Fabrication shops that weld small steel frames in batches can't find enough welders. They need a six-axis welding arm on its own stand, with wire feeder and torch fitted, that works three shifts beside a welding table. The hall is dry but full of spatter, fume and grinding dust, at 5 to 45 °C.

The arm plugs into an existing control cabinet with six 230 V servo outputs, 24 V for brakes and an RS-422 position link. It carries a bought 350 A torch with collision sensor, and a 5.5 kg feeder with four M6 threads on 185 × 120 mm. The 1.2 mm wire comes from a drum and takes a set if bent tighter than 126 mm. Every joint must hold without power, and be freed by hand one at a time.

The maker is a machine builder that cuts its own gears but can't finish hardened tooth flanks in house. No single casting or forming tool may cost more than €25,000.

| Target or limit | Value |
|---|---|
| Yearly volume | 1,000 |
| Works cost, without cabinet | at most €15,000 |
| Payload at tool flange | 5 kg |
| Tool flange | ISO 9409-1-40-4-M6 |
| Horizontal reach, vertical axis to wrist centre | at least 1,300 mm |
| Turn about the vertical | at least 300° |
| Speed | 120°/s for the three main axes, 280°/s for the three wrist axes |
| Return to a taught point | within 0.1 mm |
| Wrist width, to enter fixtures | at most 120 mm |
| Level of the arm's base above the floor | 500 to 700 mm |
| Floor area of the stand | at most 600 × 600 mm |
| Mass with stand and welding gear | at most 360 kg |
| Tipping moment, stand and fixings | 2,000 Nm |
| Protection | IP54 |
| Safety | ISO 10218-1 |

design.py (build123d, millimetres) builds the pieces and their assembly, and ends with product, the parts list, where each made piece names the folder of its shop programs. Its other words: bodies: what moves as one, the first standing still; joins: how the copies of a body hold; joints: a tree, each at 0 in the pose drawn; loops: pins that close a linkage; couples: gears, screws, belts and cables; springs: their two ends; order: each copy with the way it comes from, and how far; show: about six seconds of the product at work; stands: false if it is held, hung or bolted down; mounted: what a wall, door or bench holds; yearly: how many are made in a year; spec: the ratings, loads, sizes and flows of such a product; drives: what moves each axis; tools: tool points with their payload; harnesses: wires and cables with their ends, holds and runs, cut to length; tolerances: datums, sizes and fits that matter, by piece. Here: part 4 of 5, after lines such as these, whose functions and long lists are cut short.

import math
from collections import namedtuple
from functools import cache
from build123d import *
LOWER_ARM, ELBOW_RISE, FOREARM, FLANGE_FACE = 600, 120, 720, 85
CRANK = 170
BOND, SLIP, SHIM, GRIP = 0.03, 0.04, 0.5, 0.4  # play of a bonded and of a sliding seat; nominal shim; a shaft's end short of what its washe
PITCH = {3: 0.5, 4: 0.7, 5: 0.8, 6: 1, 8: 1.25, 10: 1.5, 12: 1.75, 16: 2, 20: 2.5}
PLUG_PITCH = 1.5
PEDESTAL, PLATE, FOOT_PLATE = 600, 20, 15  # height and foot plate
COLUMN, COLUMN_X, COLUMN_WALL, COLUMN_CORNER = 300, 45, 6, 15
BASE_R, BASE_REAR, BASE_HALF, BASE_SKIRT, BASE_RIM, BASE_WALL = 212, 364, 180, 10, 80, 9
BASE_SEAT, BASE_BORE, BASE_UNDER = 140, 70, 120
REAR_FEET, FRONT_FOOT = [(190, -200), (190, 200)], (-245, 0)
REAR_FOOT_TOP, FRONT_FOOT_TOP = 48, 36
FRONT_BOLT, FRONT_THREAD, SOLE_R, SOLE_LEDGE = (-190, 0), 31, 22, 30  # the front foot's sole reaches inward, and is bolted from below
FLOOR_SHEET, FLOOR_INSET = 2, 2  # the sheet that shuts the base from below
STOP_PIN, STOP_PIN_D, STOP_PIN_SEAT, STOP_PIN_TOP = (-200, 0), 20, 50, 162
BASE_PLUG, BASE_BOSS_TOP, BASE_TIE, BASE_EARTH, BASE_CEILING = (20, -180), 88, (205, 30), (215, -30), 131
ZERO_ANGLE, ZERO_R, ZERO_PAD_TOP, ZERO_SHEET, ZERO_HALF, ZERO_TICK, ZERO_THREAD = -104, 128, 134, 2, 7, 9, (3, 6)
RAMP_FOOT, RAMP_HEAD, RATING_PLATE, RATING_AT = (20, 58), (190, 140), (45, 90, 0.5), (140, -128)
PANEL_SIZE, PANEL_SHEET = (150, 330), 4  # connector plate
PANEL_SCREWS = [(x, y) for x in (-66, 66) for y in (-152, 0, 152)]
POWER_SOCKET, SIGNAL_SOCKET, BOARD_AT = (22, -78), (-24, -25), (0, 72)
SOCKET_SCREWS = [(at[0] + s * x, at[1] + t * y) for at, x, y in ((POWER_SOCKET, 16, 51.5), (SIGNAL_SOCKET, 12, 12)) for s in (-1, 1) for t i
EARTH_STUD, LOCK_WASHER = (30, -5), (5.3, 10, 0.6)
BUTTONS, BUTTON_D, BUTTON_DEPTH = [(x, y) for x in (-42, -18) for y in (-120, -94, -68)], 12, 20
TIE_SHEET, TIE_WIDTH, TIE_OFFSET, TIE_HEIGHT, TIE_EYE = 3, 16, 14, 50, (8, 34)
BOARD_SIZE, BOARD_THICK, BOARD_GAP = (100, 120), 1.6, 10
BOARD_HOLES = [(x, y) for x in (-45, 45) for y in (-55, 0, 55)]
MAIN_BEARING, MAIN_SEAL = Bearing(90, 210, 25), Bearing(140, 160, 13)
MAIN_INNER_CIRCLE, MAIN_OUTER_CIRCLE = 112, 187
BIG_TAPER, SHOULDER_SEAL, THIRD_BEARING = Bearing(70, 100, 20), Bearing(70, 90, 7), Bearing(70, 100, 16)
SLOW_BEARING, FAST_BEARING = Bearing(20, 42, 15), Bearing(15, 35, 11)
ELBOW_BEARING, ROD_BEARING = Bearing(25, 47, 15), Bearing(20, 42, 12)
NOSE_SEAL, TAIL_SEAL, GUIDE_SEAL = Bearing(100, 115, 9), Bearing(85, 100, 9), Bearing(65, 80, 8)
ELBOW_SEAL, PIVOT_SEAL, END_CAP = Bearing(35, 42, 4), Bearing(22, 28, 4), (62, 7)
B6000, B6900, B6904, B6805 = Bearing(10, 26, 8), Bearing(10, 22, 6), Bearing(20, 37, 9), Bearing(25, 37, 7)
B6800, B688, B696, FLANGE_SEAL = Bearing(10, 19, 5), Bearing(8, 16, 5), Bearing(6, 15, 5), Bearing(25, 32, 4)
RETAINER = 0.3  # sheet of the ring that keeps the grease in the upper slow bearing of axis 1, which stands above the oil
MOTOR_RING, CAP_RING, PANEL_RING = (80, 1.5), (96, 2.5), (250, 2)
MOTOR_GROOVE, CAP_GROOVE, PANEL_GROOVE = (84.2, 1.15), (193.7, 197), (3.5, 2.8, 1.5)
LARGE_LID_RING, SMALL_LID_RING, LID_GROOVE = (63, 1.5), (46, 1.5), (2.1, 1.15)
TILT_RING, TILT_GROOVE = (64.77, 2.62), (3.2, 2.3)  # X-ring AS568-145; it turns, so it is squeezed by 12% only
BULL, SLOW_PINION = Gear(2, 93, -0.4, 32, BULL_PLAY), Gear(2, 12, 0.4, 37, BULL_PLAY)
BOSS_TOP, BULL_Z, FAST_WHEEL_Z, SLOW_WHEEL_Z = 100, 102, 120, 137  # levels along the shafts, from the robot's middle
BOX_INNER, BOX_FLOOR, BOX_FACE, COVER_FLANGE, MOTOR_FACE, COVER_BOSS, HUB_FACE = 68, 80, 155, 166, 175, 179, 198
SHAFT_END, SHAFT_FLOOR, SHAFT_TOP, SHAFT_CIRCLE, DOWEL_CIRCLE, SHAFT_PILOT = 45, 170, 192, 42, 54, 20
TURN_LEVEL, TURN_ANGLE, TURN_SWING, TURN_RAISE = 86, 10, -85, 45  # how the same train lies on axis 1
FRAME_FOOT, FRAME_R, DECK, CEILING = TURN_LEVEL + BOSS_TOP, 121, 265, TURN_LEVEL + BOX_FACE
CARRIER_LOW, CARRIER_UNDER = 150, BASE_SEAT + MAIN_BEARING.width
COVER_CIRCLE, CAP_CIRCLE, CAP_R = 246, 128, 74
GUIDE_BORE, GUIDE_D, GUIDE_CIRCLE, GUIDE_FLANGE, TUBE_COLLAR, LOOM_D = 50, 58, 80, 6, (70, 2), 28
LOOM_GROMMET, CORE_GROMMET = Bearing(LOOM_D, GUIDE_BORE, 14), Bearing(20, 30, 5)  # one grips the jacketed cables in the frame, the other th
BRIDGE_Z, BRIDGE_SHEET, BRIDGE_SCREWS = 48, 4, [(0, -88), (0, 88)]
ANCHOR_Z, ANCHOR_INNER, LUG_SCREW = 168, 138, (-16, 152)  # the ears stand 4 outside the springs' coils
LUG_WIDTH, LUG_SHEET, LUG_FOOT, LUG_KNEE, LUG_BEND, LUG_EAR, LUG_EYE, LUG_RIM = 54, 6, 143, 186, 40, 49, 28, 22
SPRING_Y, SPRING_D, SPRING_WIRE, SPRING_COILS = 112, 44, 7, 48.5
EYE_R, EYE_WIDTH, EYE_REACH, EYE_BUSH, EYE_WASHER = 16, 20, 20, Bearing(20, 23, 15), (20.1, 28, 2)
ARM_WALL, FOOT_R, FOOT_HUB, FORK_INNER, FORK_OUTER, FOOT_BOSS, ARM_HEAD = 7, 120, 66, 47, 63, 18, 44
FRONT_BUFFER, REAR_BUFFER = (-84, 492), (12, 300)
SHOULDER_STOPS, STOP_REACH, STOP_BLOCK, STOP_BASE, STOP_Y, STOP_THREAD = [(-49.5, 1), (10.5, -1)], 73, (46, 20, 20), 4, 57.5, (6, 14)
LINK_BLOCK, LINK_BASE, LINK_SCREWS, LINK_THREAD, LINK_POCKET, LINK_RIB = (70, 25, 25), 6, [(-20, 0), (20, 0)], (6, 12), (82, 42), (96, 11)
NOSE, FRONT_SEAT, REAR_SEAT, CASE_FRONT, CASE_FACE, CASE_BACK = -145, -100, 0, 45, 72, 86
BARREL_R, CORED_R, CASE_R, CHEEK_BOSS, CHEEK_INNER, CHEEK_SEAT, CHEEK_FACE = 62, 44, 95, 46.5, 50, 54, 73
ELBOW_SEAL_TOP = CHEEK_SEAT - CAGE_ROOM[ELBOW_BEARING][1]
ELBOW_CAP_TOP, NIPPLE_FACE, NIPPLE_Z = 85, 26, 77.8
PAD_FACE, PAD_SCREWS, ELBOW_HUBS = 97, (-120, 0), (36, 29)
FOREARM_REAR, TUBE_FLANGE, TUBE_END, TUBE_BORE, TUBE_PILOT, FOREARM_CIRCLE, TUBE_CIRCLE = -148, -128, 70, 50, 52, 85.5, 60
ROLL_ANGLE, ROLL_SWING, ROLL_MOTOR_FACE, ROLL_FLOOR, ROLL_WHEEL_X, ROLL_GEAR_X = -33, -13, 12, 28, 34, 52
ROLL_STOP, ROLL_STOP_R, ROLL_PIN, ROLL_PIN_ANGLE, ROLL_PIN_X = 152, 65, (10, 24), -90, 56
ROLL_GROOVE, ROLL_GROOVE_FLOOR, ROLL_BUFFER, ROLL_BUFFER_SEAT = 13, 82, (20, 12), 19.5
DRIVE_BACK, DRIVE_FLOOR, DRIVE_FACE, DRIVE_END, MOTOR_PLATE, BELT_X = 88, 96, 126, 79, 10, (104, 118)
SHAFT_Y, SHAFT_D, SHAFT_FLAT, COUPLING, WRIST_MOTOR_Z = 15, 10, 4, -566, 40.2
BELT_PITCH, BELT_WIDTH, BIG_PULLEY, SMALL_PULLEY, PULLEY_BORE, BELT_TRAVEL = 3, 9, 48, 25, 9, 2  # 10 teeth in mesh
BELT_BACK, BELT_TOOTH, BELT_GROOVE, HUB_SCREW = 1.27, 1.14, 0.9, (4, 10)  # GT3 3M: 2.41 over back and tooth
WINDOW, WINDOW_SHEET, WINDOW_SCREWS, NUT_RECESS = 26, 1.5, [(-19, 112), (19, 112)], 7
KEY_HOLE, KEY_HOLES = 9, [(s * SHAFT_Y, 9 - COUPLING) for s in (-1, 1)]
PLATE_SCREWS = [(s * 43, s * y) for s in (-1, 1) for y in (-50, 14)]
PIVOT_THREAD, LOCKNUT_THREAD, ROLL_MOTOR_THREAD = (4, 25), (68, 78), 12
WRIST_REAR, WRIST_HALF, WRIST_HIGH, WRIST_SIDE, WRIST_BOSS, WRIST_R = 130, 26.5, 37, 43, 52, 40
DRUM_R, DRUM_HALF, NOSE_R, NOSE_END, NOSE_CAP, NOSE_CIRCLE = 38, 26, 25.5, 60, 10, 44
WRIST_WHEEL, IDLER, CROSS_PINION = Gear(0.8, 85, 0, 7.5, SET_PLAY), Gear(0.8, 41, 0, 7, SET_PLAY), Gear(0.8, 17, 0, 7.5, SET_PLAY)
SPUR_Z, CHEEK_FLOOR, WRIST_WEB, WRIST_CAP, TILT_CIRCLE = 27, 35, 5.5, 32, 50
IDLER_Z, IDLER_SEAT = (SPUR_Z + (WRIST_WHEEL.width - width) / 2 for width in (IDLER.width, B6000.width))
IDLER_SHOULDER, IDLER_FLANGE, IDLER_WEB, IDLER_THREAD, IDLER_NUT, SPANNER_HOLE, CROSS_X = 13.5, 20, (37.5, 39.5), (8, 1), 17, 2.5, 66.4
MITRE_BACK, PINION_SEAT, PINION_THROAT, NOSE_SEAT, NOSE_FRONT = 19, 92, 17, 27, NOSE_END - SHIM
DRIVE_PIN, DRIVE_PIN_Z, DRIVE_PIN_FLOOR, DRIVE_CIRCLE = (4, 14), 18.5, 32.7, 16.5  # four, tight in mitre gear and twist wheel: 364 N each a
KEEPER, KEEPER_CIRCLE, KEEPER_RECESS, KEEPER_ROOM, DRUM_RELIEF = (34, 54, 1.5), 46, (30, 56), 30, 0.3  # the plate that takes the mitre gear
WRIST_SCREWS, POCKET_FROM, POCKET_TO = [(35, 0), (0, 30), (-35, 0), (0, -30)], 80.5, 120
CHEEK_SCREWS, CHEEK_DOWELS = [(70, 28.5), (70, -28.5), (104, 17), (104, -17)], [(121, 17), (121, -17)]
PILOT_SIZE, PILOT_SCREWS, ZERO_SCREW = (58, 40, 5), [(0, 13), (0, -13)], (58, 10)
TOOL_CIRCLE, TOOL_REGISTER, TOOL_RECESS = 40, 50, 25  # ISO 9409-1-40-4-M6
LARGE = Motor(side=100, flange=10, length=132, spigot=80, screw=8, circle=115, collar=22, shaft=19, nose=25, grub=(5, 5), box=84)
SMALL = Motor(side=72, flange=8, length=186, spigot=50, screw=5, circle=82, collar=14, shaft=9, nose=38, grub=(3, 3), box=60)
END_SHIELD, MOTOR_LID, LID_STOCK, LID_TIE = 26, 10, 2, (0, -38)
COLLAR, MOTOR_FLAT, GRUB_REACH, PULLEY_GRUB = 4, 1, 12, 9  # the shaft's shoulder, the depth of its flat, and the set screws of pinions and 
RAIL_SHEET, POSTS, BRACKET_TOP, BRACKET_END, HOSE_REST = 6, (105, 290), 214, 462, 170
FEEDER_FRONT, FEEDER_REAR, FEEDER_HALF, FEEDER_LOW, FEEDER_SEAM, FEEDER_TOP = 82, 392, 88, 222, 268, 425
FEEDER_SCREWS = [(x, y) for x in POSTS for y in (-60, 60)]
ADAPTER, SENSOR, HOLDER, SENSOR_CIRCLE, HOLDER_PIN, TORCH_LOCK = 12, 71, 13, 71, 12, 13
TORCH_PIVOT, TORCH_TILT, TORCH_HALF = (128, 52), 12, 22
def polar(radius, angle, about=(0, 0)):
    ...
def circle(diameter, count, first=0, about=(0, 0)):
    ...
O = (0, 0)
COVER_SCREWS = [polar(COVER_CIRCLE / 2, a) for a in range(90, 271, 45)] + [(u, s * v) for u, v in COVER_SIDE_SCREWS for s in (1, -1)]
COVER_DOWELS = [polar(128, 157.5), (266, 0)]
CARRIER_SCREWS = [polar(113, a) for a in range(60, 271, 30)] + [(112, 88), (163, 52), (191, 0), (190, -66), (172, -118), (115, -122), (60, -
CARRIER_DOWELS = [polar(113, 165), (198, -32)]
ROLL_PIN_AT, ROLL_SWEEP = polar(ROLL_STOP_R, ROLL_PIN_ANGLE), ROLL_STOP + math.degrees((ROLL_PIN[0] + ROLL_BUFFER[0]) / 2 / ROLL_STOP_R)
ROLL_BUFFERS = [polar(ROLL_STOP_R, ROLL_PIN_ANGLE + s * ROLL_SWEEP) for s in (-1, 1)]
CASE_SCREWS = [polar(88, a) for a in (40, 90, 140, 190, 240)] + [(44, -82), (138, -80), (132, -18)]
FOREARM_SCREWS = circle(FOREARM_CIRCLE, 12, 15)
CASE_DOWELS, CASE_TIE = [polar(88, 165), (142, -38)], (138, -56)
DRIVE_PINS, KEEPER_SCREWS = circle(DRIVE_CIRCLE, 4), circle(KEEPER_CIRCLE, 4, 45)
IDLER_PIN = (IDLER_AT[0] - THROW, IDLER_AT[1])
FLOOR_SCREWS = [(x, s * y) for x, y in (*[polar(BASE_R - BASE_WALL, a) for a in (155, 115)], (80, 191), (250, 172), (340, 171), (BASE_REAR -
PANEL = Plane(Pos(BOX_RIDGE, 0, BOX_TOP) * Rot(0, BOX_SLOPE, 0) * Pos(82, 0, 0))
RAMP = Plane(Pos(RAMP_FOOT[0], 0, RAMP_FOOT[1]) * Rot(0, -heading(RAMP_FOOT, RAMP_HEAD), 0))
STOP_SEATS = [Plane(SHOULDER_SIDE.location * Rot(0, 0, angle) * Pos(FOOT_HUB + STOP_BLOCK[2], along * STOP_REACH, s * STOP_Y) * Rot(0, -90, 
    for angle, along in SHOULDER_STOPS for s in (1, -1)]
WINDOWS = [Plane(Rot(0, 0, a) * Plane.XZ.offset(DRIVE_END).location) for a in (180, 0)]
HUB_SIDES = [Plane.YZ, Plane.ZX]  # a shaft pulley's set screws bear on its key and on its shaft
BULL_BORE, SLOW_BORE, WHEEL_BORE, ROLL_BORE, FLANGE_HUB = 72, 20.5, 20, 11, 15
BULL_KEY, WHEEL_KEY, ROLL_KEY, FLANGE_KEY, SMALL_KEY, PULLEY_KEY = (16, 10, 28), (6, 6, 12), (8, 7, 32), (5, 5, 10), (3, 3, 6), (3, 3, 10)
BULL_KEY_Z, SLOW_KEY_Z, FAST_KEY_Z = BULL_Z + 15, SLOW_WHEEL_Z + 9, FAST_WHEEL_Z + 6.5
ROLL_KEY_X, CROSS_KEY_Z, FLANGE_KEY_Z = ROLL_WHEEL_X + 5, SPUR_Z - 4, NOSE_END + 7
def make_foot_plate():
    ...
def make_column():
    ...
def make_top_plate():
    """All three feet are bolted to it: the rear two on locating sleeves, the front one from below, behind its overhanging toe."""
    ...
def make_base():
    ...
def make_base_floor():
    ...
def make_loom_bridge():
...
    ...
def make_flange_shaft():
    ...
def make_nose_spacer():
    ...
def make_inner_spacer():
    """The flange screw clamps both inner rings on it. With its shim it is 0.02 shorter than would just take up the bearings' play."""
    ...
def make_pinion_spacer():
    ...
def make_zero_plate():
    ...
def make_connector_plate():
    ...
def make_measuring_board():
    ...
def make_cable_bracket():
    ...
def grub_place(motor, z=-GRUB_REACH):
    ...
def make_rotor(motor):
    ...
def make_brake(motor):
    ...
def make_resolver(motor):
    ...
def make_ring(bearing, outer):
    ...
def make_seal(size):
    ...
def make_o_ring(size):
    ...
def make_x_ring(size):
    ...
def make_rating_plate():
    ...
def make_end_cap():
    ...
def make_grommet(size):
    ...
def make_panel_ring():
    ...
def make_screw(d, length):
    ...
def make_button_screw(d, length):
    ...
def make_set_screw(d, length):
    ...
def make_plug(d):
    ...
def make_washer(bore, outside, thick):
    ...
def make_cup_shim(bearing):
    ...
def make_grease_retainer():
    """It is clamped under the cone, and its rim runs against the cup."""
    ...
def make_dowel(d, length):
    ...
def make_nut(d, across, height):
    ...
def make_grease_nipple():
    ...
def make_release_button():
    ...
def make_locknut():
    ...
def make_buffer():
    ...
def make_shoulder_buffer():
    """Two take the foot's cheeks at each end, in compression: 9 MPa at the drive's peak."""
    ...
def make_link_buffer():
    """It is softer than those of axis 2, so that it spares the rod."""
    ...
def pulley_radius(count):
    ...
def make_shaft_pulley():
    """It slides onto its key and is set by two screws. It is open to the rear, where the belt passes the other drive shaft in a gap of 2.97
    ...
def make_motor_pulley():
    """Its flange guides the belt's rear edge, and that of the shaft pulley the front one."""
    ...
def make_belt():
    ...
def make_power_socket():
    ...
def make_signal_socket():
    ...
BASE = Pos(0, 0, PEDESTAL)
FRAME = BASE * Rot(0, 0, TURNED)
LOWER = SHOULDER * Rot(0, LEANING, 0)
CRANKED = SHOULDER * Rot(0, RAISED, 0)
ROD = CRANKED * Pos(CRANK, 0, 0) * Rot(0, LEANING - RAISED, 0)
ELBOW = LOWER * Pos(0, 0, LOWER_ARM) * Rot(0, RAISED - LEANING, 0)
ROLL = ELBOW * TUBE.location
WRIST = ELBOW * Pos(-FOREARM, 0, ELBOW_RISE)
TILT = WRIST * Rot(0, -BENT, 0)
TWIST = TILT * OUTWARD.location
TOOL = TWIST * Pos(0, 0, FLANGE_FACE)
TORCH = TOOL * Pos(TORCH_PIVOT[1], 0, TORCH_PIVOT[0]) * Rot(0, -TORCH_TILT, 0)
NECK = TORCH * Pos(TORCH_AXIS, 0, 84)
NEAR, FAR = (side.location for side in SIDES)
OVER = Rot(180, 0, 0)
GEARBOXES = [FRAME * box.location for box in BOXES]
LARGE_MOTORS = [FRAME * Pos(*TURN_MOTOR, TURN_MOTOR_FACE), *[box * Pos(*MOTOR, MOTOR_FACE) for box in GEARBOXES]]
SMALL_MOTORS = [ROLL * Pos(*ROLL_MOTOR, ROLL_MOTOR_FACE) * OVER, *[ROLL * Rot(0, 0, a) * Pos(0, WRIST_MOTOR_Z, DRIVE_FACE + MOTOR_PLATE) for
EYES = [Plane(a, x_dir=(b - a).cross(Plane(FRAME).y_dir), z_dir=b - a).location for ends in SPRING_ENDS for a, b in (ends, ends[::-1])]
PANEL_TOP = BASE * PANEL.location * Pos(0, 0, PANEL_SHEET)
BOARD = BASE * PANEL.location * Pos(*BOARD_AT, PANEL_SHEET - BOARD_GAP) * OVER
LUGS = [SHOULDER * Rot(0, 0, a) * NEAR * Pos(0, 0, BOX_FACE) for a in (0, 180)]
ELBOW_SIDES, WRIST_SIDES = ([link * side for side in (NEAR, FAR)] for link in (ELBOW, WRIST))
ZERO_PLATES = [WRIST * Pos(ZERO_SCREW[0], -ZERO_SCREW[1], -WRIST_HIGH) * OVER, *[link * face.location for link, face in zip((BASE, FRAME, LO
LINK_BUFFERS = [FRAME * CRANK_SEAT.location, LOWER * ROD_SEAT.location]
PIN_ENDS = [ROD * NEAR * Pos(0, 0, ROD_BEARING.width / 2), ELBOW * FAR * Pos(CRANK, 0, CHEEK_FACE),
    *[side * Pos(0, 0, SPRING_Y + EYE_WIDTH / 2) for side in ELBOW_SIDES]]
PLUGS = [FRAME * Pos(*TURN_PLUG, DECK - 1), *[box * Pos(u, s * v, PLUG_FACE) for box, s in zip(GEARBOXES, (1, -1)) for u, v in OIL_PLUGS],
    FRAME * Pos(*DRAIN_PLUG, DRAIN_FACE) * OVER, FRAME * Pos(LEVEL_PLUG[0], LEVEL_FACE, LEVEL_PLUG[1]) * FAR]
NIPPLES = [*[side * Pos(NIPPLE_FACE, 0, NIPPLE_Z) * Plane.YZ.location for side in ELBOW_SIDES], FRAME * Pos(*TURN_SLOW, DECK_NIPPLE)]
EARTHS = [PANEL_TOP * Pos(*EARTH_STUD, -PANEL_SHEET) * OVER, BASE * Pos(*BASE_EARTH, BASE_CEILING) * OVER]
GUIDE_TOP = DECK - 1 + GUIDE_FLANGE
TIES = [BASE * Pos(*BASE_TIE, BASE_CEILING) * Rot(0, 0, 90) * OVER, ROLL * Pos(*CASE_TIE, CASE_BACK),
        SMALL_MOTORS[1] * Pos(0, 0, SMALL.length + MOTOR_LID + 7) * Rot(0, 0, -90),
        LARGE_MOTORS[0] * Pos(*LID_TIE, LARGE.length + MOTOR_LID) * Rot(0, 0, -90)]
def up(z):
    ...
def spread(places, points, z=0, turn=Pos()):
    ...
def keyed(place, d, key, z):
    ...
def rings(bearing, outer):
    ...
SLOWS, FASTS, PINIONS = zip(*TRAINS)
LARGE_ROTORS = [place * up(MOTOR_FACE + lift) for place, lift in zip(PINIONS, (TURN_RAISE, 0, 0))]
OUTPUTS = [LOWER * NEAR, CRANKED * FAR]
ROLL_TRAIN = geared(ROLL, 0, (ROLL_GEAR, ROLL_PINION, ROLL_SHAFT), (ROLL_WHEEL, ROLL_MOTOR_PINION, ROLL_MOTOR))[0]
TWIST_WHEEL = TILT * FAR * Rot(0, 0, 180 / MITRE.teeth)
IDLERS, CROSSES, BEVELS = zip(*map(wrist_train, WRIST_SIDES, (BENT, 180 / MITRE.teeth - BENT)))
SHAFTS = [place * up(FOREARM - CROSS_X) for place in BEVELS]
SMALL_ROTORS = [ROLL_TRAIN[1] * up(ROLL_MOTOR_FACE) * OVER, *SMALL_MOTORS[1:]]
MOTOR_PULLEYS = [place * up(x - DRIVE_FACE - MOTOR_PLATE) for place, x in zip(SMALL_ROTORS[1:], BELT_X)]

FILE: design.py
BEARINGS = {
    BIG_TAPER: [box * up(z - BIG_TAPER.width) for box in GEARBOXES for z in (BOSS_TOP, SHAFT_TOP)] + [ROLL * up(z) for z in (FRONT_SEAT - BIG_TAPER.width, REAR_SEAT)],
    THIRD_BEARING: [LOWER * FAR * up(FORK_INNER)],
    SLOW_BEARING: [shaft * up(z) for shaft, lift in zip(SLOWS, (RETAINER, 0, 0)) for z in (BOSS_TOP - SLOW_BEARING.width, BOX_FACE + lift)],
    FAST_BEARING: [shaft * up(z) for shaft in FASTS for z in (BOSS_TOP - FAST_BEARING.width, BOX_FACE)],
    ELBOW_BEARING: [side * up(CHEEK_SEAT) for side in ELBOW_SIDES],
    ROD_BEARING: spread([ROD * NEAR], [O, (0, LOWER_ARM)], -ROD_BEARING.width / 2),
    B6900: [ROLL_TRAIN[0] * up(z) for z in (ROLL_FLOOR + 2 - B6900.width, CASE_FACE)] + [shaft * up(DRIVE_FLOOR - B6900.width) for shaft in SHAFTS]
        + [shaft * up(CHEEK_FLOOR) for shaft in CROSSES],
    B6000: [idler * up(IDLER_SEAT) for idler in IDLERS] + [PINIONS[0] * up(BOSS_TOP - B6000.width)],
    B6800: [pinion * up(x - CROSS_X) for pinion in BEVELS for x in (PINION_SEAT, WRIST_REAR - B6800.width)],
    B696: [shaft * up(WRIST_WEB - B696.width) for shaft in CROSSES],
    B688: [TILT * NEAR * up(MITRE_BACK)],
    B6904: [side * up(CHEEK_FLOOR) for side in WRIST_SIDES] + [TWIST * up(z) for z in (NOSE_SEAT, NOSE_FRONT - B6904.width)],
    B6805: [TWIST_WHEEL * up(MITRE_BACK)],
}

if __name__ == "__main__":
    assembly = Compound(children=[
        Pos() * make_foot_plate(),  # Foot plate-1
        Pos(COLUMN_X, 0, FOOT_PLATE) * make_column(),  # Column-1
        BASE * make_top_plate(),  # Top plate-1
        BASE * make_base(),  # Base-1
        BASE * make_base_floor(),  # Base floor-1
        *[place * make_button_screw(5, 10) for place in spread([BASE], FLOOR_SCREWS, BASE_SKIRT - FLOOR_SHEET, OVER)],  # Floor screw
        *[BASE * Pos(*foot) * make_locating_sleeve() for foot in REAR_FEET],  # Locating sleeve
        *[BASE * Pos(*foot, z) * make_washer(17, 30, 3) for z, feet in ((REAR_FOOT_TOP, REAR_FEET), (-PLATE - 3, [*REAR_FEET, FRONT_BOLT])) for foot in feet],  # Base washer
        *[place * make_screw(16, 90) for place in spread([BASE], REAR_FEET, REAR_FOOT_TOP + 3)],  # Base bolt
        *[place * make_nut(16, 24, 14.8) for place in spread([BASE], REAR_FEET, -PLATE - 3, OVER)],  # Base nut
        BASE * Pos(*FRONT_BOLT, -PLATE - 3) * OVER * make_screw(16, 50),  # Front bolt-1
        BASE * Pos(*STOP_PIN) * make_stop_pin(),  # Stop pin-1
        BASE * Pos(*BASE_PLUG, BASE_BOSS_TOP) * make_plug(16),  # Base plug-1
        BASE * RAMP.location * Pos(*RATING_AT) * make_rating_plate(),  # Rating plate-1
        BASE * PANEL.location * make_connector_plate(),  # Connector plate-1
        BASE * PANEL.location * up(-PANEL_GROOVE[2] / 2) * make_panel_ring(),  # Panel O-ring-1
        *[place * make_screw(5, 12) for place in spread([PANEL_TOP], PANEL_SCREWS)],  # Panel screw
        PANEL_TOP * Pos(*POWER_SOCKET) * make_power_socket(),  # Power socket-1
        PANEL_TOP * Pos(*SIGNAL_SOCKET) * make_signal_socket(),  # Signal socket-1
        *[place * make_screw(4, 8) for place in spread([PANEL_TOP], SOCKET_SCREWS, 4)],  # Socket screw
        PANEL_TOP * Pos(*EARTH_STUD) * make_screw(5, 16),  # Earth stud-1
        *[place * make_washer(*LOCK_WASHER) for place in EARTHS],  # Earth washer
        EARTHS[0] * up(LOCK_WASHER[2] + 2) * make_nut(5, 8, 4.7),  # Earth nut-1
        EARTHS[1] * up(LOCK_WASHER[2] + 1) * make_screw(5, 10),  # Earth screw-1
        *[place * make_release_button() for place in spread([PANEL_TOP], BUTTONS)],  # Release button
        *[place * make_nut(BUTTON_D, 14, 2) for place in spread([PANEL_TOP], BUTTONS, -PANEL_SHEET, OVER)],  # Button nut
        *[place * make_washer(3, 4.2, BOARD_GAP) for place in spread([BOARD], BOARD_HOLES, -BOARD_GAP)],  # Standoff
        BOARD * make_measuring_board(),  # Measuring board-1
        *[place * make_screw(3, 6) for place in spread([BOARD], BOARD_HOLES, BOARD_THICK)],  # Board screw
        BASE * up(BASE_SEAT) * make_ring(MAIN_BEARING, False),  # Main bearing inner-1
        FRAME * up(BASE_SEAT) * make_ring(MAIN_BEARING, True),  # Main bearing outer-1
        *[place * make_screw(8, 60) for place in spread([BASE], circle(MAIN_INNER_CIRCLE, 12), BASE_UNDER, OVER)],  # Turn gear screw
        *[place * make_screw(8, 30) for place in spread([FRAME], circle(MAIN_OUTER_CIRCLE, 12, TURN_ANGLE + 15), BASE_SEAT + 8, OVER)],  # Main bearing screw
        BASE * make_turn_gear(),  # Turn gear-1
        FRAME * up(CARRIER_UNDER + 4) * make_seal(MAIN_SEAL),  # Main seal-1
        BASE * up(TURN_LEVEL + BULL_Z + BULL.width - GUIDE_SEAL.width) * make_seal(GUIDE_SEAL),  # Guide seal-1
        FRAME * make_bearing_carrier(),  # Bearing carrier-1
        *[place * make_screw(6, 25) for place in spread([FRAME], CARRIER_SCREWS, FRAME_FOOT - 14, OVER)],  # Carrier screw
        *[place * make_dowel(8, 18) for place in spread([FRAME], CARRIER_DOWELS, FRAME_FOOT - 10) + spread(GEARBOXES, COVER_DOWELS, BOX_FACE - 11)],  # Gearbox dowel
        FRAME * make_frame(),  # Frame-1
        FRAME * make_cable_guide(),  # Cable guide-1
        FRAME * make_seal_tube(),  # Seal tube-1
        FRAME * up(GUIDE_TOP) * make_grommet(LOOM_GROMMET),  # Loom grommet-1
        BASE * up(BRIDGE_Z) * make_loom_bridge(),  # Loom bridge-1
        BASE * up(BRIDGE_Z) * make_grommet(CORE_GROMMET),  # Core grommet-1
        *[place * make_screw(6, 16) for place in spread([BASE], BRIDGE_SCREWS, BRIDGE_Z - BRIDGE_SHEET, OVER)],  # Bridge screw
        *[place * make_screw(5, 16) for place in spread([FRAME], circle(GUIDE_CIRCLE, 4, 45), GUIDE_TOP)],  # Guide screw
        *[place * make_cable_bracket() for place in TIES],  # Cable bracket
        *[place * up(TIE_SHEET) * make_screw(5, 10) for place in TIES],  # Tie screw
        *[place * make_slow_shaft() for place in SLOWS],  # Slow shaft
        *[place * make_slow_wheel() for place in SLOWS],  # Slow wheel
        *[keyed(place, SLOW_BORE, WHEEL_KEY, SLOW_KEY_Z) for place in SLOWS],  # Slow key
        *[place * make_fast_shaft() for place in FASTS],  # Fast shaft
        *[place * make_fast_wheel() for place in FASTS],  # Fast wheel
        *[keyed(place, WHEEL_BORE, WHEEL_KEY, FAST_KEY_Z) for place in FASTS],  # Fast key
        *rings(SLOW_BEARING, False),  # Slow bearing inner
        *rings(SLOW_BEARING, True),  # Slow bearing outer
        *rings(FAST_BEARING, False),  # Fast bearing inner
        *rings(FAST_BEARING, True),  # Fast bearing outer
        *[place * up(SLOW_BEARING.width) * make_cup_shim(SLOW_BEARING) for place in BEARINGS[SLOW_BEARING][1::2]],  # Slow shim
        SLOWS[0] * up(BOX_FACE) * make_grease_retainer(),  # Grease retainer-1
        *[place * up(BOX_FACE + FAST_BEARING.width) * make_washer(25, 34.8, SHIM) for place in FASTS],  # Fast shim
        *[place * up(-MOTOR_GROOVE[1] / 2) * make_o_ring(MOTOR_RING) for place in LARGE_MOTORS],  # Motor O-ring
        LARGE_ROTORS[0] * make_turn_pinion(),  # Turn pinion-1
        *[place * make_motor_pinion() for place in LARGE_ROTORS[1:]],  # Motor pinion
        *[place * make_motor(LARGE) for place in LARGE_MOTORS],  # Large motor
        *[place * make_rotor(LARGE) for place in LARGE_ROTORS],  # Large rotor
        *[place * grub_place(LARGE) * make_set_screw(*LARGE.grub) for place in LARGE_ROTORS],  # Large pinion screw
        *[place * make_brake(LARGE) for place in LARGE_MOTORS],  # Large brake
        *[place * make_resolver(LARGE) for place in LARGE_MOTORS],  # Large resolver
        *[place * make_screw(8, 22) for place in spread(LARGE_MOTORS, circle(LARGE.circle, 4, 45), LARGE.flange)],  # Large motor screw
        *[place * up(LARGE.length) * make_large_motor_lid() for place in LARGE_MOTORS],  # Large motor lid
        *[place * up(LARGE.length + LID_GROOVE[1] / 2) * make_o_ring(LARGE_LID_RING) for place in LARGE_MOTORS],  # Large lid O-ring
        *[place * make_screw(4, 12) for place in spread(LARGE_MOTORS, lid_screws(LARGE), LARGE.length + MOTOR_LID - 4)],  # Large lid screw
        *[box * up(BOX_INNER + 0.5) * make_seal(SHOULDER_SEAL) for box in GEARBOXES],  # Shoulder seal
        *rings(BIG_TAPER, False),  # Taper bearing inner
        *rings(BIG_TAPER, True),  # Taper bearing outer
        *[place * make_output_shaft() for place in OUTPUTS],  # Output shaft
        *[place * make_output_gear() for place in OUTPUTS],  # Output gear
        *[keyed(place, BULL_BORE, BULL_KEY, BULL_KEY_Z) for place in OUTPUTS],  # Output key
        *[place * make_screw(12, 150) for place in spread(OUTPUTS, circle(SHAFT_CIRCLE, 6, 30), SHAFT_FLOOR)],  # Output screw
        *[place * up(SHAFT_TOP - END_CAP[1] - 1) * make_end_cap() for place in OUTPUTS],  # Shaft end cap
        *[place * make_dowel(8, 20) for place in spread(OUTPUTS, circle(DOWEL_CIRCLE, 3), SHAFT_END - 10.5)],  # Output dowel
        *[FRAME * face.location * make_shoulder_buffer() for face in STOP_SEATS],  # Shoulder buffer
        *[FRAME * face.location * up(STOP_BASE) * make_screw(6, 16) for face in STOP_SEATS],  # Buffer screw
        GEARBOXES[0] * make_gearbox_cover(),  # Gearbox cover-1
        GEARBOXES[1] * make_far_gearbox_cover(),  # Far gearbox cover-1
        *[place * make_screw(8, 25) for place in spread(GEARBOXES, COVER_SCREWS, COVER_FLANGE - 1)],  # Cover screw
        *[place * make_washer(12.2, 15.9, 1.5) for place in PLUGS],  # Plug seal
        *[place * up(1.5) * make_plug(12) for place in PLUGS],  # Oil plug
        *[box * make_bearing_cap() for box in GEARBOXES],  # Bearing cap
        *[box * up(SHAFT_TOP) * make_cup_shim(BIG_TAPER) for box in GEARBOXES],  # Cap shim
        *[box * up(sum(CAP_GROOVE) / 2) * make_o_ring(CAP_RING) for box in GEARBOXES],  # Cap O-ring
        *[place * make_screw(6, 16) for place in spread(GEARBOXES, circle(CAP_CIRCLE, 3, 60), HUB_FACE + 3)],  # Cap screw
        *[place * make_lifting_lug() for place in LUGS],  # Lifting lug
        *[place * Pos(s * LUG_SCREW[0], LUG_SCREW[1], LUG_SHEET) * make_screw(6, 16) for place, s in zip(LUGS, (1, -1))],  # Lug screw
        *[place * Pos(0, ANCHOR_Z, -BOX_FACE) * make_anchor_pin() for place in LUGS],  # Anchor pin
        *[place * Pos(0, ANCHOR_Z, -BOX_FACE) * make_anchor_spacer() for place in LUGS],  # Anchor spacer
        *[place * Pos(0, ANCHOR_Z, LUG_SHEET) * make_screw(10, 25) for place in LUGS],  # Anchor screw
        *[place * make_spring_eye() for place in EYES],  # Spring eye
        *[place * NEAR * up(-EYE_BUSH.width / 2) * make_washer(*EYE_BUSH) for place in EYES],  # Eye bush
        *[side * up(SPRING_Y - EYE_WIDTH / 2 - EYE_WASHER[2]) * make_washer(*EYE_WASHER) for side in ELBOW_SIDES],  # Eye washer
        *[place * up(EYE_REACH) * make_balancing_spring() for place in EYES[::2]],  # Balancing spring
        LOWER * make_lower_arm(),  # Lower arm-1
        LOWER * Pos(FRONT_BUFFER[0], 0, FRONT_BUFFER[1]) * Rot(0, -90, 0) * make_buffer(),  # Arm buffer-1
        *[place * make_link_buffer() for place in LINK_BUFFERS],  # Link buffer
        *[place * make_screw(6, 16) for place in spread(LINK_BUFFERS, LINK_SCREWS, LINK_BASE)],  # Link buffer screw
        *rings(THIRD_BEARING, False),  # Third bearing inner
        *rings(THIRD_BEARING, True),  # Third bearing outer
        CRANKED * FAR * make_crank(),  # Crank-1
        CRANKED * FAR * Pos(CRANK, 0) * make_crank_pin(),  # Crank pin-1
        ROD * NEAR * make_parallel_rod(),  # Parallel rod-1
        *rings(ROD_BEARING, False),  # Rod bearing inner
        *rings(ROD_BEARING, True),  # Rod bearing outer
        ELBOW * NEAR * Pos(CRANK, 0) * make_rod_pin(),  # Rod pin-1
        ELBOW * NEAR * Pos(CRANK, 0) * make_rod_sleeve(),  # Rod sleeve-1
        *[place * make_washer(8.4, 28, 2) for place in PIN_ENDS],  # End washer
        *[place * up(2) * make_screw(8, 16) for place in PIN_ENDS],  # End screw
        *[side * make_elbow_pivot() for side in ELBOW_SIDES],  # Elbow pivot
        *rings(ELBOW_BEARING, False),  # Elbow bearing inner
        *rings(ELBOW_BEARING, True),  # Elbow bearing outer
        *[place * up(ELBOW_BEARING.width) * make_locknut() for place in BEARINGS[ELBOW_BEARING]],  # Locknut
        *[side * make_elbow_cap() for side in ELBOW_SIDES],  # Elbow cap
        *[side * up(ELBOW_SEAL_TOP - ELBOW_SEAL.width) * make_seal(ELBOW_SEAL) for side in ELBOW_SIDES],  # Elbow seal
        *[side * up(ELBOW_CAP_TOP - PIVOT_SEAL.width) * make_seal(PIVOT_SEAL) for side in ELBOW_SIDES],  # Pivot seal
        *[place * make_grease_nipple() for place in NIPPLES],  # Grease nipple
        ELBOW * make_elbow_housing(),  # Elbow housing-1
        ROLL * up(NOSE + 3) * make_seal(NOSE_SEAL),  # Nose seal-1
        ROLL * make_tubular_shaft(),  # Tubular shaft-1
        ROLL * make_forearm(),  # Forearm-1
        *[place * make_screw(5, 30) for place in spread([ROLL], FOREARM_SCREWS, TUBE_FLANGE)],  # Forearm screw
        *[place * make_dowel(KEY_HOLE + 0.6, 6) for place in spread([ROLL * FAR], KEY_HOLES, WRIST_HIGH - 6)],  # Access plug
        ROLL * make_roll_gear(),  # Roll gear-1
        ROLL * Pos(*ROLL_PIN_AT, ROLL_PIN_X) * make_dowel(*ROLL_PIN),  # Roll stop pin-1
        *[place * make_dowel(*ROLL_BUFFER) for place in spread([ROLL], ROLL_BUFFERS, ROLL_GROOVE_FLOOR, OVER)],  # Roll buffer
        ROLL * up(REAR_SEAT + BIG_TAPER.width) * make_washer(70.2, 90, SHIM),  # Roll shim-1
        keyed(ROLL, BIG_TAPER.bore, ROLL_KEY, CASE_FRONT),  # Roll key-1
        ROLL_TRAIN[0] * make_roll_shaft(),  # Roll shaft-1
        ROLL_TRAIN[0] * make_roll_wheel(),  # Roll wheel-1
        keyed(ROLL_TRAIN[0], ROLL_BORE, SMALL_KEY, ROLL_KEY_X),  # Small key-1
        SMALL_ROTORS[0] * make_roll_pinion(),  # Roll pinion-1
        *rings(B6900, False),  # Shaft bearing inner
        *rings(B6900, True),  # Shaft bearing outer
        ROLL * make_gear_case_cover(),  # Gear case cover-1
        ROLL * up(CASE_BACK - TAIL_SEAL.width) * make_seal(TAIL_SEAL),  # Tail seal-1
        *[place * make_screw(5, 20) for place in spread([ROLL], CASE_SCREWS, CASE_BACK - 5.5)],  # Case screw
        *[place * make_dowel(5, 14) for place in spread([ROLL], CASE_DOWELS, CASE_FACE - 8)],  # Case dowel
        ROLL * make_drive_housing(),  # Drive housing-1
        *[place * make_screw(5, 30) for place in spread([ROLL], circle(TUBE_CIRCLE, 6, 30), DRIVE_BACK + 1)],  # Tube screw
        ROLL * make_motor_plate(),  # Motor plate-1
        *[place * make_screw(5, 20) for place in spread([ROLL], PLATE_SCREWS, DRIVE_FACE + MOTOR_PLATE)],  # Plate screw
        *[ROLL * window.location * make_belt_cover() for window in WINDOWS],  # Belt cover

        *[place * make_button_screw(4, 10) for place in spread([ROLL * window.location for window in WINDOWS], WINDOW_SCREWS, WINDOW_SHEET)],  # Belt cover screw
        *[place * make_motor(SMALL) for place in SMALL_MOTORS],  # Small motor
        *[place * make_rotor(SMALL) for place in SMALL_ROTORS],  # Small rotor
        *[place * make_set_screw(*SMALL.grub) for place in (SMALL_ROTORS[0] * grub_place(SMALL), *[p * grub_place(SMALL, PULLEY_GRUB) for p in MOTOR_PULLEYS])],  # Small pinion screw
        *[place * make_brake(SMALL) for place in SMALL_MOTORS],  # Small brake
        *[place * make_resolver(SMALL) for place in SMALL_MOTORS],  # Small resolver
        *[place * make_screw(5, 18) for place in spread(SMALL_MOTORS[:1], circle(SMALL.circle, 4, 45), SMALL.flange)],  # Small motor screw
        *[place * make_screw(5, 16) for place in spread(SMALL_MOTORS[1:], circle(SMALL.circle, 4, 45), SMALL.flange)],  # Wrist motor screw
        *[place * make_nut(5, 8, 4.7) for place in spread(SMALL_MOTORS[1:], circle(SMALL.circle, 4, 45), NUT_RECESS - MOTOR_PLATE, OVER * Rot(0, 0, 90))],  # Motor nut
        *[place * up(SMALL.length) * make_small_motor_lid() for place in SMALL_MOTORS],  # Small motor lid
        *[place * up(SMALL.length + LID_GROOVE[1] / 2) * make_o_ring(SMALL_LID_RING) for place in SMALL_MOTORS],  # Small lid O-ring
        *[place * make_screw(4, 12) for place in spread(SMALL_MOTORS, lid_screws(SMALL), SMALL.length + MOTOR_LID - 4)],  # Small lid screw
        *[place * make_motor_pulley() for place in MOTOR_PULLEYS],  # Motor pulley
        *[ROLL * Rot(0, 0, a) * up(x) * make_belt() for a, x in zip((0, 180), BELT_X)],  # Belt
        *[shaft * up(x) * make_shaft_pulley() for shaft, x in zip(SHAFTS, BELT_X)],  # Shaft pulley
        *[keyed(shaft, PULLEY_BORE, PULLEY_KEY, x) for shaft, x in zip(SHAFTS, BELT_X)],  # Pulley key
        *[shaft * up(x) * side.location * up(PULLEY_BORE / 2 + key + HUB_SCREW[1]) * make_set_screw(*HUB_SCREW)
            for shaft, x in zip(SHAFTS, BELT_X) for side, key in zip(HUB_SIDES, (0.4 * PULLEY_KEY[1], 0))],  # Pulley screw
        *[shaft * make_drive_shaft() for shaft in SHAFTS],  # Drive shaft
        *[shaft * make_coupling_sleeve() for shaft in SHAFTS],  # Coupling sleeve
        *[shaft * Pos(SHAFT_FLAT + 5, 0, COUPLING + z) * Rot(0, 90, 0) * make_set_screw(5, 5) for shaft in SHAFTS for z in (-9, 9)],  # Set screw
        ROLL * up(WRIST_REAR - FOREARM) * make_pilot_plate(),  # Pilot plate-1
        *[place * make_screw(4, 12) for place in spread([ROLL], PILOT_SCREWS, WRIST_REAR - FOREARM + PILOT_SIZE[2])],  # Pilot screw
        *[place * make_screw(6, 20) for place in spread([ROLL], WRIST_SCREWS, POCKET_TO - FOREARM, OVER)],  # Wrist screw
        WRIST * NEAR * make_wrist_body(),  # Wrist body-1
        WRIST * NEAR * make_near_cheek(),  # Near cheek-1
        WRIST * FAR * make_far_cheek(),  # Far cheek-1
        *[side * make_wrist_shield() for side in WRIST_SIDES],  # Wrist shield
        *[TILT * side * up(DRUM_HALF - TILT_GROOVE[1] / 2) * make_x_ring(TILT_RING) for side in (NEAR, FAR)],  # Tilt seal
        *[place * make_screw(4, 70) for place in spread([WRIST * FAR], CHEEK_SCREWS, WRIST_SIDE - 6)],  # Cheek screw
        *[place * make_dowel(5, 14) for place in spread(WRIST_SIDES, CHEEK_DOWELS, WRIST_HALF - 8)],  # Cheek dowel
        *[side * make_wrist_cap() for side in WRIST_SIDES],  # Wrist cap
        *[side * up(WRIST_BOSS) * make_set_screw(8, 6) for side in WRIST_SIDES],  # Grease plug
        *[place * make_zero_plate() for place in ZERO_PLATES],  # Zero plate
        *[place * up(ZERO_SHEET) * make_button_screw(3, 6) for place in ZERO_PLATES],  # Zero screw
        *[place * make_bevel_pinion() for place in BEVELS],  # Bevel pinion
        *[place * up(-CROSS_X) * make_pinion_spacer() for place in BEVELS],  # Pinion spacer
        *rings(B6800, False),  # Pinion bearing inner
        *rings(B6800, True),  # Pinion bearing outer
        *[place * up(SHAFT_Y) * make_bevel_wheel() for place in CROSSES],  # Bevel wheel
        *[place * make_cross_shaft() for place in CROSSES],  # Cross shaft
        *[keyed(place, SHAFT_D, SMALL_KEY, CROSS_KEY_Z) for place in CROSSES],  # Cross key
        *[place * make_idler() for place in IDLERS],  # Idler
        *[place * make_idler_pin() for place in spread(WRIST_SIDES, [IDLER_PIN])],  # Idler pin
        *[place * make_idler_nut() for place in spread(WRIST_SIDES, [IDLER_PIN])],  # Idler nut
        *rings(B6000, False),  # Gear bearing inner
        *rings(B6000, True),  # Gear bearing outer
        *[place * up(-SHIM) * make_washer(10.1, 13, SHIM) for place in BEARINGS[B6800][::2] + BEARINGS[B6900][-2:]],  # Bevel shim
        *[place * up(WRIST_WEB) * make_washer(6.1, 9, SHIM) for place in CROSSES],  # Cross shim
        TWIST_WHEEL * up(MITRE_BACK - SHIM) * make_washer(25.1, 28, SHIM),  # Mitre shim-1
        TWIST * up(NOSE_SEAT - SHIM) * make_washer(20.1, 25, SHIM),  # Nose shim-1
        *rings(B696, False),  # Small bearing inner
        *rings(B696, True),  # Small bearing outer
        *rings(B688, False),  # Axle bearing inner
        *rings(B688, True),  # Axle bearing outer
        *rings(B6904, False),  # Wrist bearing inner
        *rings(B6904, True),  # Wrist bearing outer
        *rings(B6805, False),  # Twist bearing inner
        *rings(B6805, True),  # Twist bearing outer
        TILT * make_tilt_body(),  # Tilt body-1
        TILT * NEAR * make_tilt_wheel(),  # Tilt wheel-1
        *[place * make_screw(4, 10) for place in spread([TILT * NEAR], circle(TILT_CIRCLE, 4, 45), SPUR_Z + WRIST_WHEEL.width - 4.2)],  # Tilt screw
        TILT * NEAR * Pos(TILT_CIRCLE / 2, 0, DRUM_HALF - 7) * make_dowel(5, 14),  # Tilt dowel-1
        TWIST_WHEEL * make_twist_wheel(),  # Twist wheel-1
        TWIST_WHEEL * make_mitre_gear(),  # Mitre gear-1
        *[place * make_dowel(*DRIVE_PIN) for place in spread([TWIST_WHEEL], DRIVE_PINS, DRIVE_PIN_Z)],  # Drive pin
        TILT * FAR * up(DRUM_HALF) * make_bearing_keeper(),  # Bearing keeper-1
        *[place * make_button_screw(3, 8) for place in spread([TILT * FAR], KEEPER_SCREWS, DRUM_HALF + KEEPER[2])],  # Keeper screw
        *[side * up(CHEEK_FLOOR - SHIM) * make_washer(20.1, 25, SHIM) for side in WRIST_SIDES],  # Trunnion shim
        TWIST * make_flange_shaft(),  # Flange shaft-1
        TWIST * make_nose_spacer(),  # Nose spacer-1
        TWIST * make_inner_spacer(),  # Inner spacer-1
        TWIST * up(NOSE_FRONT - B6904.width - SHIM) * make_washer(20.1, 25, SHIM),  # Preload shim-1
        TWIST * up(NOSE_FRONT) * make_washer(32, 36.8, SHIM),  # Nose cap shim-1
        TWIST * make_nose_cap(),  # Nose cap-1
        TWIST * up(NOSE_END + NOSE_CAP - FLANGE_SEAL.width - 1) * make_seal(FLANGE_SEAL),  # Flange seal-1
        *[place * make_screw(3, 12) for place in spread([TWIST], circle(NOSE_CIRCLE, 6, 30), NOSE_END + NOSE_CAP - 4)],  # Nose screw
        keyed(TWIST, FLANGE_HUB, FLANGE_KEY, FLANGE_KEY_Z),  # Flange key-1
        TWIST * make_tool_flange(),  # Tool flange-1
        TWIST * up(NOSE_END + NOSE_CAP + 4) * make_washer(6.4, 18, 1.6),  # Flange washer-1
        TWIST * up(NOSE_END + NOSE_CAP + 5.6) * make_button_screw(6, 12),  # Flange screw-1
        ELBOW * NEAR * up(PAD_FACE) * make_near_bracket(),  # Near bracket-1
        ELBOW * NEAR * up(-PAD_FACE - RAIL_SHEET) * make_far_bracket(),  # Far bracket-1
        *[ELBOW * Pos(x, 0, BRACKET_TOP) * make_bracket_bar() for x in POSTS],  # Bracket bar
        ELBOW * Pos(BRACKET_END, 0, HOSE_REST) * Plane.YZ.location * make_hose_rest(),  # Hose rest-1
        *[ELBOW * Pos(x, 0, ELBOW_RISE) * side * up(PAD_FACE + RAIL_SHEET) * make_screw(8, 20) for side in (NEAR, FAR) for x in PAD_SCREWS],  # Bracket screw
        *[place * make_washer(6.4, 20, FEEDER_LOW - BRACKET_TOP) for place in spread([ELBOW], FEEDER_SCREWS, BRACKET_TOP)],  # Feeder spacer
        *[place * make_screw(6, 25) for place in spread([ELBOW], FEEDER_SCREWS, BRACKET_TOP - RAIL_SHEET, OVER)],  # Feeder screw
        ELBOW * make_wire_feeder(),  # Wire feeder-1
        TOOL * make_sensor_adapter(),  # Sensor adapter-1
        TOOL * Pos(TOOL_CIRCLE / 2, 0, -7) * make_dowel(6, 18),  # Tool dowel-1
        *[place * make_screw(6, 16) for place in spread([TOOL], circle(TOOL_CIRCLE, 4, 45), ADAPTER - 7.5)],  # Adapter screw
        TOOL * up(ADAPTER) * make_collision_sensor(),  # Collision sensor-1
        *[place * make_screw(4, 16) for place in spread([TOOL], circle(SENSOR_CIRCLE, 4), ADAPTER + 4)],  # Sensor screw
        TOOL * up(ADAPTER + SENSOR) * make_torch_holder(),  # Torch holder-1
        TOOL * Pos(HOLDER_PIN, 0, ADAPTER + SENSOR - 5) * make_dowel(5, 14),  # Holder dowel-1
        TOOL * up(ADAPTER + SENSOR + HOLDER) * make_screw(10, 25),  # Holder screw-1
        TORCH * make_torch_body(),  # Torch body-1
        TORCH * NEAR * up(TORCH_HALF + 10) * make_button_screw(8, 20),  # Torch screw-1
        TORCH * NEAR * Pos(*polar(TORCH_LOCK, 90 - TORCH_TILT), TORCH_HALF + 10) * make_button_screw(4, 16),  # Torch lock screw-1
        NECK * make_torch_neck(),  # Torch neck-1
    ])


# ---------------------------------------------------------------- Pieces

ORANGE, GREY, BLACK = "#ea7414 paint", "#4d4d46 paint", "#1c1c20 plastic"
IRON, CAST_ALU, ALU, GEAR_STEEL = "ductile iron", "aluminium A356", "aluminium 6061-T6", "case-hardening steel 16MnCr5"
SHAFT_STEEL, C45, MILD, CAST_STEEL, ACETAL = "alloy steel 42CrMo4", "steel C45", "mild steel S235", "cast steel", "acetal (POM)"
MADE = {
    (MILD, GREY): "Foot plate, Column, Top plate",
    (IRON, ORANGE): "Base, Bearing carrier, Frame, Crank",
    (CAST_ALU, ORANGE): "Gearbox cover, Far gearbox cover, Lower arm, Parallel rod, Elbow housing, Gear case cover, Forearm, Near cheek, Far cheek, Large motor lid, Small motor lid",
    (ALU, ORANGE): "Bearing cap, Elbow cap, Drive housing, Motor plate, Wrist body, Nose cap",
    (ALU, "aluminium"): "Torch holder, Pilot plate, Sensor adapter",
    (MILD, ORANGE): "Lifting lug, Near bracket, Far bracket, Bracket bar, Hose rest, Connector plate, Cable bracket, Base floor, Belt cover, Loom bridge",
    (MILD, "blackened steel"): "Zero plate, Bearing keeper",
    (C45, ORANGE): "Stop pin, Anchor pin, Anchor spacer, Rod pin",
    (C45, "steel"): "Crank pin, Rod sleeve, Drive shaft, Coupling sleeve, Nose spacer, Pinion spacer, Locating sleeve, Seal tube, Inner spacer",
    (C45, "zinc steel"): "Wrist cap",
    (SHAFT_STEEL, "steel"): "Output shaft, Tubular shaft, Elbow pivot, Tool flange",
    (SHAFT_STEEL, ORANGE): "Idler pin, Idler nut",
    ("stainless spring steel 301", "steel"): "Wrist shield",
    (CAST_STEEL, ORANGE): "Tilt body, Spring eye",
    (GEAR_STEEL, "steel"): "Turn gear, Output gear, Slow shaft, Slow wheel, Fast shaft, Fast wheel, Motor pinion, Turn pinion, Roll gear, Roll shaft, Roll wheel, "
                           "Roll pinion, Bevel pinion, Bevel wheel, Cross shaft, Idler, Tilt wheel, Twist wheel, Mitre gear, Flange shaft",
    ("spring steel", ORANGE): "Balancing spring",
    (ACETAL, "#e6e2d4 plastic"): "Cable guide",
    ("FR4", "green"): "Measuring board",
}
STANDARD = {
    "ISO4762 M16x90": "Base bolt", "ISO4762 M16x50": "Front bolt", "ISO7089 M16": "Base washer", "ISO4032 M16": "Base nut", "ISO4762 M12x150": "Output screw", "ISO4762 M10x25": "Anchor screw, Holder screw",
    "ISO4762 M8x60": "Turn gear screw", "ISO4762 M8x30": "Main bearing screw", "ISO4762 M8x25": "Cover screw", "ISO4762 M8x22": "Large motor screw",
    "ISO4762 M8x20": "Bracket screw", "ISO4762 M8x16": "End screw", "ISO4762 M6x25": "Carrier screw, Feeder screw", "ISO4762 M6x20": "Wrist screw",
    "ISO4762 M6x16": "Cap screw, Lug screw, Adapter screw, Buffer screw, Link buffer screw, Bridge screw", "ISO4762 M5x30": "Tube screw, Forearm screw", "ISO4762 M5x20": "Case screw, Plate screw", "ISO4762 M5x18": "Small motor screw",
    "ISO4762 M5x16": "Guide screw, Earth stud, Wrist motor screw", "ISO4762 M5x12": "Panel screw", "ISO4762 M5x10": "Tie screw, Earth screw", "ISO4032 M5": "Earth nut, Motor nut",
    "ISO4762 M4x70": "Cheek screw", "ISO4762 M4x16": "Sensor screw", "ISO4762 M4x12": "Large lid screw, Small lid screw, Pilot screw", "ISO4762 M4x10": "Tilt screw",
    "ISO4762 M4x8": "Socket screw", "ISO4762 M3x12": "Nose screw", "ISO4762 M3x6": "Board screw", "STANDOFF M3x10": "Standoff",
    "ISO7380 M8x20": "Torch screw", "ISO7380 M6x12": "Flange screw", "ISO7380 M4x16": "Torch lock screw", "ISO7380 M3x6": "Zero screw",
    "ISO7380 M5x10": "Floor screw", "ISO7380 M3x8": "Keeper screw", "ISO7380 M4x10": "Belt cover screw",
    "ISO4026 M3x3": "Small pinion screw", "ISO4026 M4x10": "Pulley screw", "ISO4026 M5x5": "Large pinion screw, Set screw", "ISO4026 M8x6": "Grease plug",
    "ISO2338 8x20": "Output dowel", "ISO2338 8x18": "Gearbox dowel", "ISO2338 6x18": "Tool dowel",
    "ISO2338 5x14": "Case dowel, Cheek dowel, Tilt dowel, Holder dowel",
    # Ball bearings are listed by size; those of the rod and the drive shafts lie dry, and are the sealed kind (2RS)
    "BEARING 6202": "Fast bearing inner, Fast bearing outer", "BEARING 6004": "Rod bearing inner, Rod bearing outer",
    "BEARING 6900": "Shaft bearing inner, Shaft bearing outer", "BEARING 6000": "Gear bearing inner, Gear bearing outer",
    "BEARING 6800": "Pinion bearing inner, Pinion bearing outer", "BEARING 696": "Small bearing inner, Small bearing outer",
    "BEARING 6805": "Twist bearing inner, Twist bearing outer",
    "ORING 80x1.5": "Motor O-ring", "ORING 96x2.5": "Cap O-ring", "ORING 63x1.5": "Large lid O-ring", "ORING 46x1.5": "Small lid O-ring",
    "BEARING 688": "Axle bearing inner, Axle bearing outer",
}
PAINTED = [f"{name} screw" for name in ("Cover", "Cap", "Lug", "Anchor", "Large motor", "Large lid", "Small lid", "Bracket", "End")]  # sprayed with the assembled arm


def thread(d, start, end, male=False, pitch=None):
    return {"male": male, "d": d, "pitch": pitch or PITCH[d], "from": start, "to": end}


def bought(name, grams, material="steel", finish="steel", threads=()):
    return {"bought": name, "grams": grams, "material": material, "finish": finish, "threads": list(threads)}


def bearing_pieces(piece, name, grams):
    return {f"{piece} inner": bought(name, 0.3 * grams), f"{piece} outer": bought(name, 0.7 * grams)}


def seal_piece(size, grams):
    return bought("radial shaft seal {}x{}x{} NBR".format(*size), grams, "rubber NBR", "black rubber")


def motor_pieces(size, motor, name, grams):
    holes = [thread(4, (*p, motor.length), (*p, motor.length - 10)) for p in lid_screws(motor)]
    return {f"{size} motor": bought(name, 0.62 * grams, "aluminium", ORANGE, holes), f"{size} rotor": bought(name, 0.24 * grams),
            f"{size} brake": bought(name, 0.1 * grams, finish="blackened steel"), f"{size} resolver": bought(name, 0.04 * grams, finish="copper")}


PIECES = {
    **{name: {"folder": name.lower().replace(" ", "_"), "material": material, "finish": finish} for (material, finish), names in MADE.items()
        for name in names.split(", ")},
    **{name: {"bought": standard, **({"finish": ORANGE} if name in PAINTED else {})} for standard, names in STANDARD.items() for name in names.split(", ")},
    **bearing_pieces("Main bearing", "sealed crossed roller bearing RU148 90x210x25", 4900),
    **bearing_pieces("Taper bearing", "tapered roller bearing 32914 70x100x20", 490),
    **bearing_pieces("Third bearing", "sealed ball bearing 61914 70x100x16", 340),
    **bearing_pieces("Slow bearing", "tapered roller bearing 32004 20x42x15", 100),
    **bearing_pieces("Elbow bearing", "tapered roller bearing 32005 25x47x15", 115),
    **bearing_pieces("Wrist bearing", "open ball bearing 61904 20x37x9", 37),
    **motor_pieces("Large", LARGE, "AC servo motor 230 V 900 W 3.1 Nm 3.5 A with 24 V brake, resolver and shaft seal", 4800),
    **motor_pieces("Small", SMALL, "AC servo motor 230 V 220 W 0.85 Nm 1.1 A with 24 V brake, resolver and shaft seal", 2000),
    "Main seal": seal_piece(MAIN_SEAL, 95), "Guide seal": seal_piece(GUIDE_SEAL, 20), "Shoulder seal": seal_piece(SHOULDER_SEAL, 38),
    "Nose seal": seal_piece(NOSE_SEAL, 40), "Tail seal": seal_piece(TAIL_SEAL, 42), "Flange seal": seal_piece(FLANGE_SEAL, 3),
    "Elbow seal": seal_piece(ELBOW_SEAL, 5), "Pivot seal": seal_piece(PIVOT_SEAL, 2),
    "Tilt seal": bought("X-ring 64.77x2.62 NBR", 1.4, "rubber NBR", "black rubber"),
    "Shaft end cap": bought("sealing end cap VK 62x7 NBR", 25, "rubber NBR", "black rubber"),
    **{name: bought("split cable grommet {} for a {} mm hole".format(*size), grams, "rubber NBR", "black rubber")
        for name, size, grams in (("Loom grommet", LOOM_GROMMET, 35), ("Core grommet", CORE_GROMMET, 7))},
    "Grease nipple": bought("grease nipple DIN 71412 A M6", 3, finish=ORANGE, threads=[thread(6, (0, 0, 0), (0, 0, -5), True)]),
    **{name: bought("parallel key DIN 6885 A {}x{}x{}".format(*key), round(0.007 * math.prod(key), 1)) for name, key in (
        ("Output key", BULL_KEY), ("Slow key", WHEEL_KEY), ("Fast key", WHEEL_KEY), ("Roll key", ROLL_KEY), ("Flange key", FLANGE_KEY),
        ("Small key", SMALL_KEY), ("Pulley key", PULLEY_KEY), ("Cross key", SMALL_KEY))},
    "Oil plug": bought("screw plug DIN 908 M12x1.5", 12, finish=ORANGE, threads=[thread(12, (0, 0, 0), (0, 0, -12), True, PLUG_PITCH)]),
    "Base plug": bought("screw plug DIN 908 M16x1.5", 23, finish=ORANGE, threads=[thread(16, (0, 0, 0), (0, 0, -12), True, PLUG_PITCH)]),
    "Plug seal": bought("sealing ring DIN 7603 A12x16", 1, "copper", "copper"),
    "Panel O-ring": bought("O-ring 250x2 NBR", 3, "rubber NBR", "black rubber"),
    "Access plug": bought("rubber plug for a 9 mm hole", 0.5, "rubber NBR", ORANGE),
    "Rating plate": bought("blank self-adhesive rating plate 90x45x0.5", 5.5, "aluminium", "aluminium"),
    "Drive pin": bought("hardened dowel pin ISO 8734 4x14", 1.4),
    # Each shim is picked in steps of 0.05 for its bearings' preload.
    **{f"{name} shim": bought(f"shim ring {size}x0.5", grams) for name, size, grams in (
        ("Fast", "DIN 988 25x35", 2), ("Slow", "37x42", 1.2), ("Roll", "DIN 988 70x90", 10), ("Cap", "92x100", 4.6), ("Trunnion", "20x25", 0.7), ("Nose cap", "32x37", 1))},
    # These are picked in steps of 0.02 for the mesh of the bevel gears, and for the preload of axis 6.
    **{f"{name} shim": bought(f"precision shim ring {size}x0.5", grams) for name, size, grams in (
        ("Cross", "6x9", 0.1), ("Bevel", "10x13", 0.2), ("Nose", "20x25", 0.7), ("Mitre", "25x28", 0.5), ("Preload", "20x25", 0.7))},
    "Grease retainer": bought("Nilos ring 32004X AV", 3),
    "Eye bush": bought("wrapped plain bush ISO 3547 20x23x15, lined with PTFE", 11, finish="bronze"),
    "Eye washer": bought("support washer DIN 988 S20x28", 4.7),
    "End washer": bought("shaft end washer 8.4x28x2", 9, finish=ORANGE),
    "Flange washer": bought("washer DIN 9021 6.4x18x1.6", 3),
    "Earth washer": bought("toothed lock washer DIN 6797 A5.3", 0.3),
    "Locknut": bought("locknut KM5 M25x1.5", 28, threads=[thread(25, (0, 0, 0), (0, 0, 7), pitch=1.5)]),
    "Arm buffer": bought("rubber buffer 20x10 with M6 stud", 9, "rubber NR", "black rubber", [thread(6, (0, 0, 0), (0, 0, -10), True)]),
    "Shoulder buffer": bought("polyurethane buffer block 46x20x20, 90 Shore A, on a steel base for M6", 45, "TPU", "black rubber"),
    "Link buffer": bought("polyurethane buffer block 70x25x25, 75 Shore A, on a steel base for two M6", 92, "TPU", "black rubber"),
    "Roll buffer": bought("round polyurethane buffer 20x12, 90 Shore A", 4.5, "TPU", "black rubber"),
    "Roll stop pin": bought("hardened dowel pin ISO 8734 10x24", 15),
    "Motor pulley": bought("timing pulley GT3 25-3M-09 with hub and one flange, bore 9", 12, "aluminium", "aluminium",
        [thread(SMALL.grub[0], (7.5, 0, PULLEY_GRUB), (SMALL.shaft / 2, 0, PULLEY_GRUB))]),
    "Shaft pulley": bought("timing pulley GT3 48-3M-09 with one flange, bore 9 H7 with keyway", 48, "aluminium", "aluminium",
        [thread(HUB_SCREW[0], *[tuple(side.z_dir * r) for r in (pulley_radius(BIG_PULLEY), PULLEY_BORE / 2)]) for side in HUB_SIDES]),
    "Belt": bought("timing belt GT3 198-3M-9", 4, "rubber CR", "black rubber"),
    "Power socket": bought("heavy-duty socket 40-pin 250 V 10 A in bulkhead housing 16 B", 190, "aluminium", "grey paint"),
    "Signal socket": bought("M23 flange socket 12-pin", 45, "brass", "nickel"),
    "Release button": bought("momentary changeover push button M12 IP67 24 V 2 A", 8, "brass", BLACK, [thread(BUTTON_D, (0, 0, 0), (0, 0, -BUTTON_DEPTH), True, 0.75)]),
    "Button nut": bought("panel nut M12x0.75", 1, "brass", "nickel", [thread(BUTTON_D, (0, 0, 0), (0, 0, 2), pitch=0.75)]),
    "Feeder spacer": bought("insulating spacer 6.4x20x8", 3, "PA6", BLACK),
    "Wire feeder": bought("four-roll robot wire feeder 42 V 100 W in insulating case", 5500, "ABS", BLACK,
        [thread(6, (*p, FEEDER_LOW), (*p, FEEDER_LOW + 14)) for p in FEEDER_SCREWS]),
    "Collision sensor": bought("torch collision sensor 24 V", 600, "aluminium", "aluminium", [thread(10, (0, 0, SENSOR), (0, 0, SENSOR - 16))]),
    "Torch body": bought("robot MIG torch 350 A with swan neck", 650, "PA6", "#33312c plastic", [
        thread(d, (x, -TORCH_HALF, z), (x, depth - TORCH_HALF, z)) for d, depth, (x, z) in ((8, 14, O), (4, 9, polar(TORCH_LOCK, 90 - TORCH_TILT)))]),
    "Torch neck": bought("robot MIG torch 350 A with swan neck", 330, "copper", "nickel"),
}
PIECES["Elbow pivot"]["threads"] = [thread(20, (0, 0, PIVOT_THREAD[1]), (0, 0, PIVOT_THREAD[0]), True),
    thread(25, (0, 0, LOCKNUT_THREAD[0]), (0, 0, LOCKNUT_THREAD[1]), True, 1.5)]
PIECES["Idler pin"]["threads"] = [thread(IDLER_THREAD[0], (0, 0, WRIST_SIDE), (0, 0, IDLER_WEB[1] - 0.4), True, IDLER_THREAD[1])]
PIECES["Idler nut"]["threads"] = [thread(IDLER_THREAD[0], (0, 0, WRIST_SIDE), (0, 0, IDLER_WEB[1]), pitch=IDLER_THREAD[1])]
PIECES["Lower arm"]["threads"] = [thread(20, (0, 15 - ARM_HEAD, LOWER_ARM), (0, ARM_HEAD - 15, LOWER_ARM))]


# ---------------------------------------------------------------- Bodies, joins and the order of assembly

BODIES, JOINS = {"base": []}, []
COVERS = "Gearbox cover-1", "Far gearbox cover-1"
# Dowels (m6) and shaft seals are pressed in by the oversize that they are sold with, and drawn at their nominal sizes


def way(place, x=0, y=0, z=1):
    """A direction of a place, in the product's frame."""
    return tuple((place * Pos(x, y, z)).position - place.position)
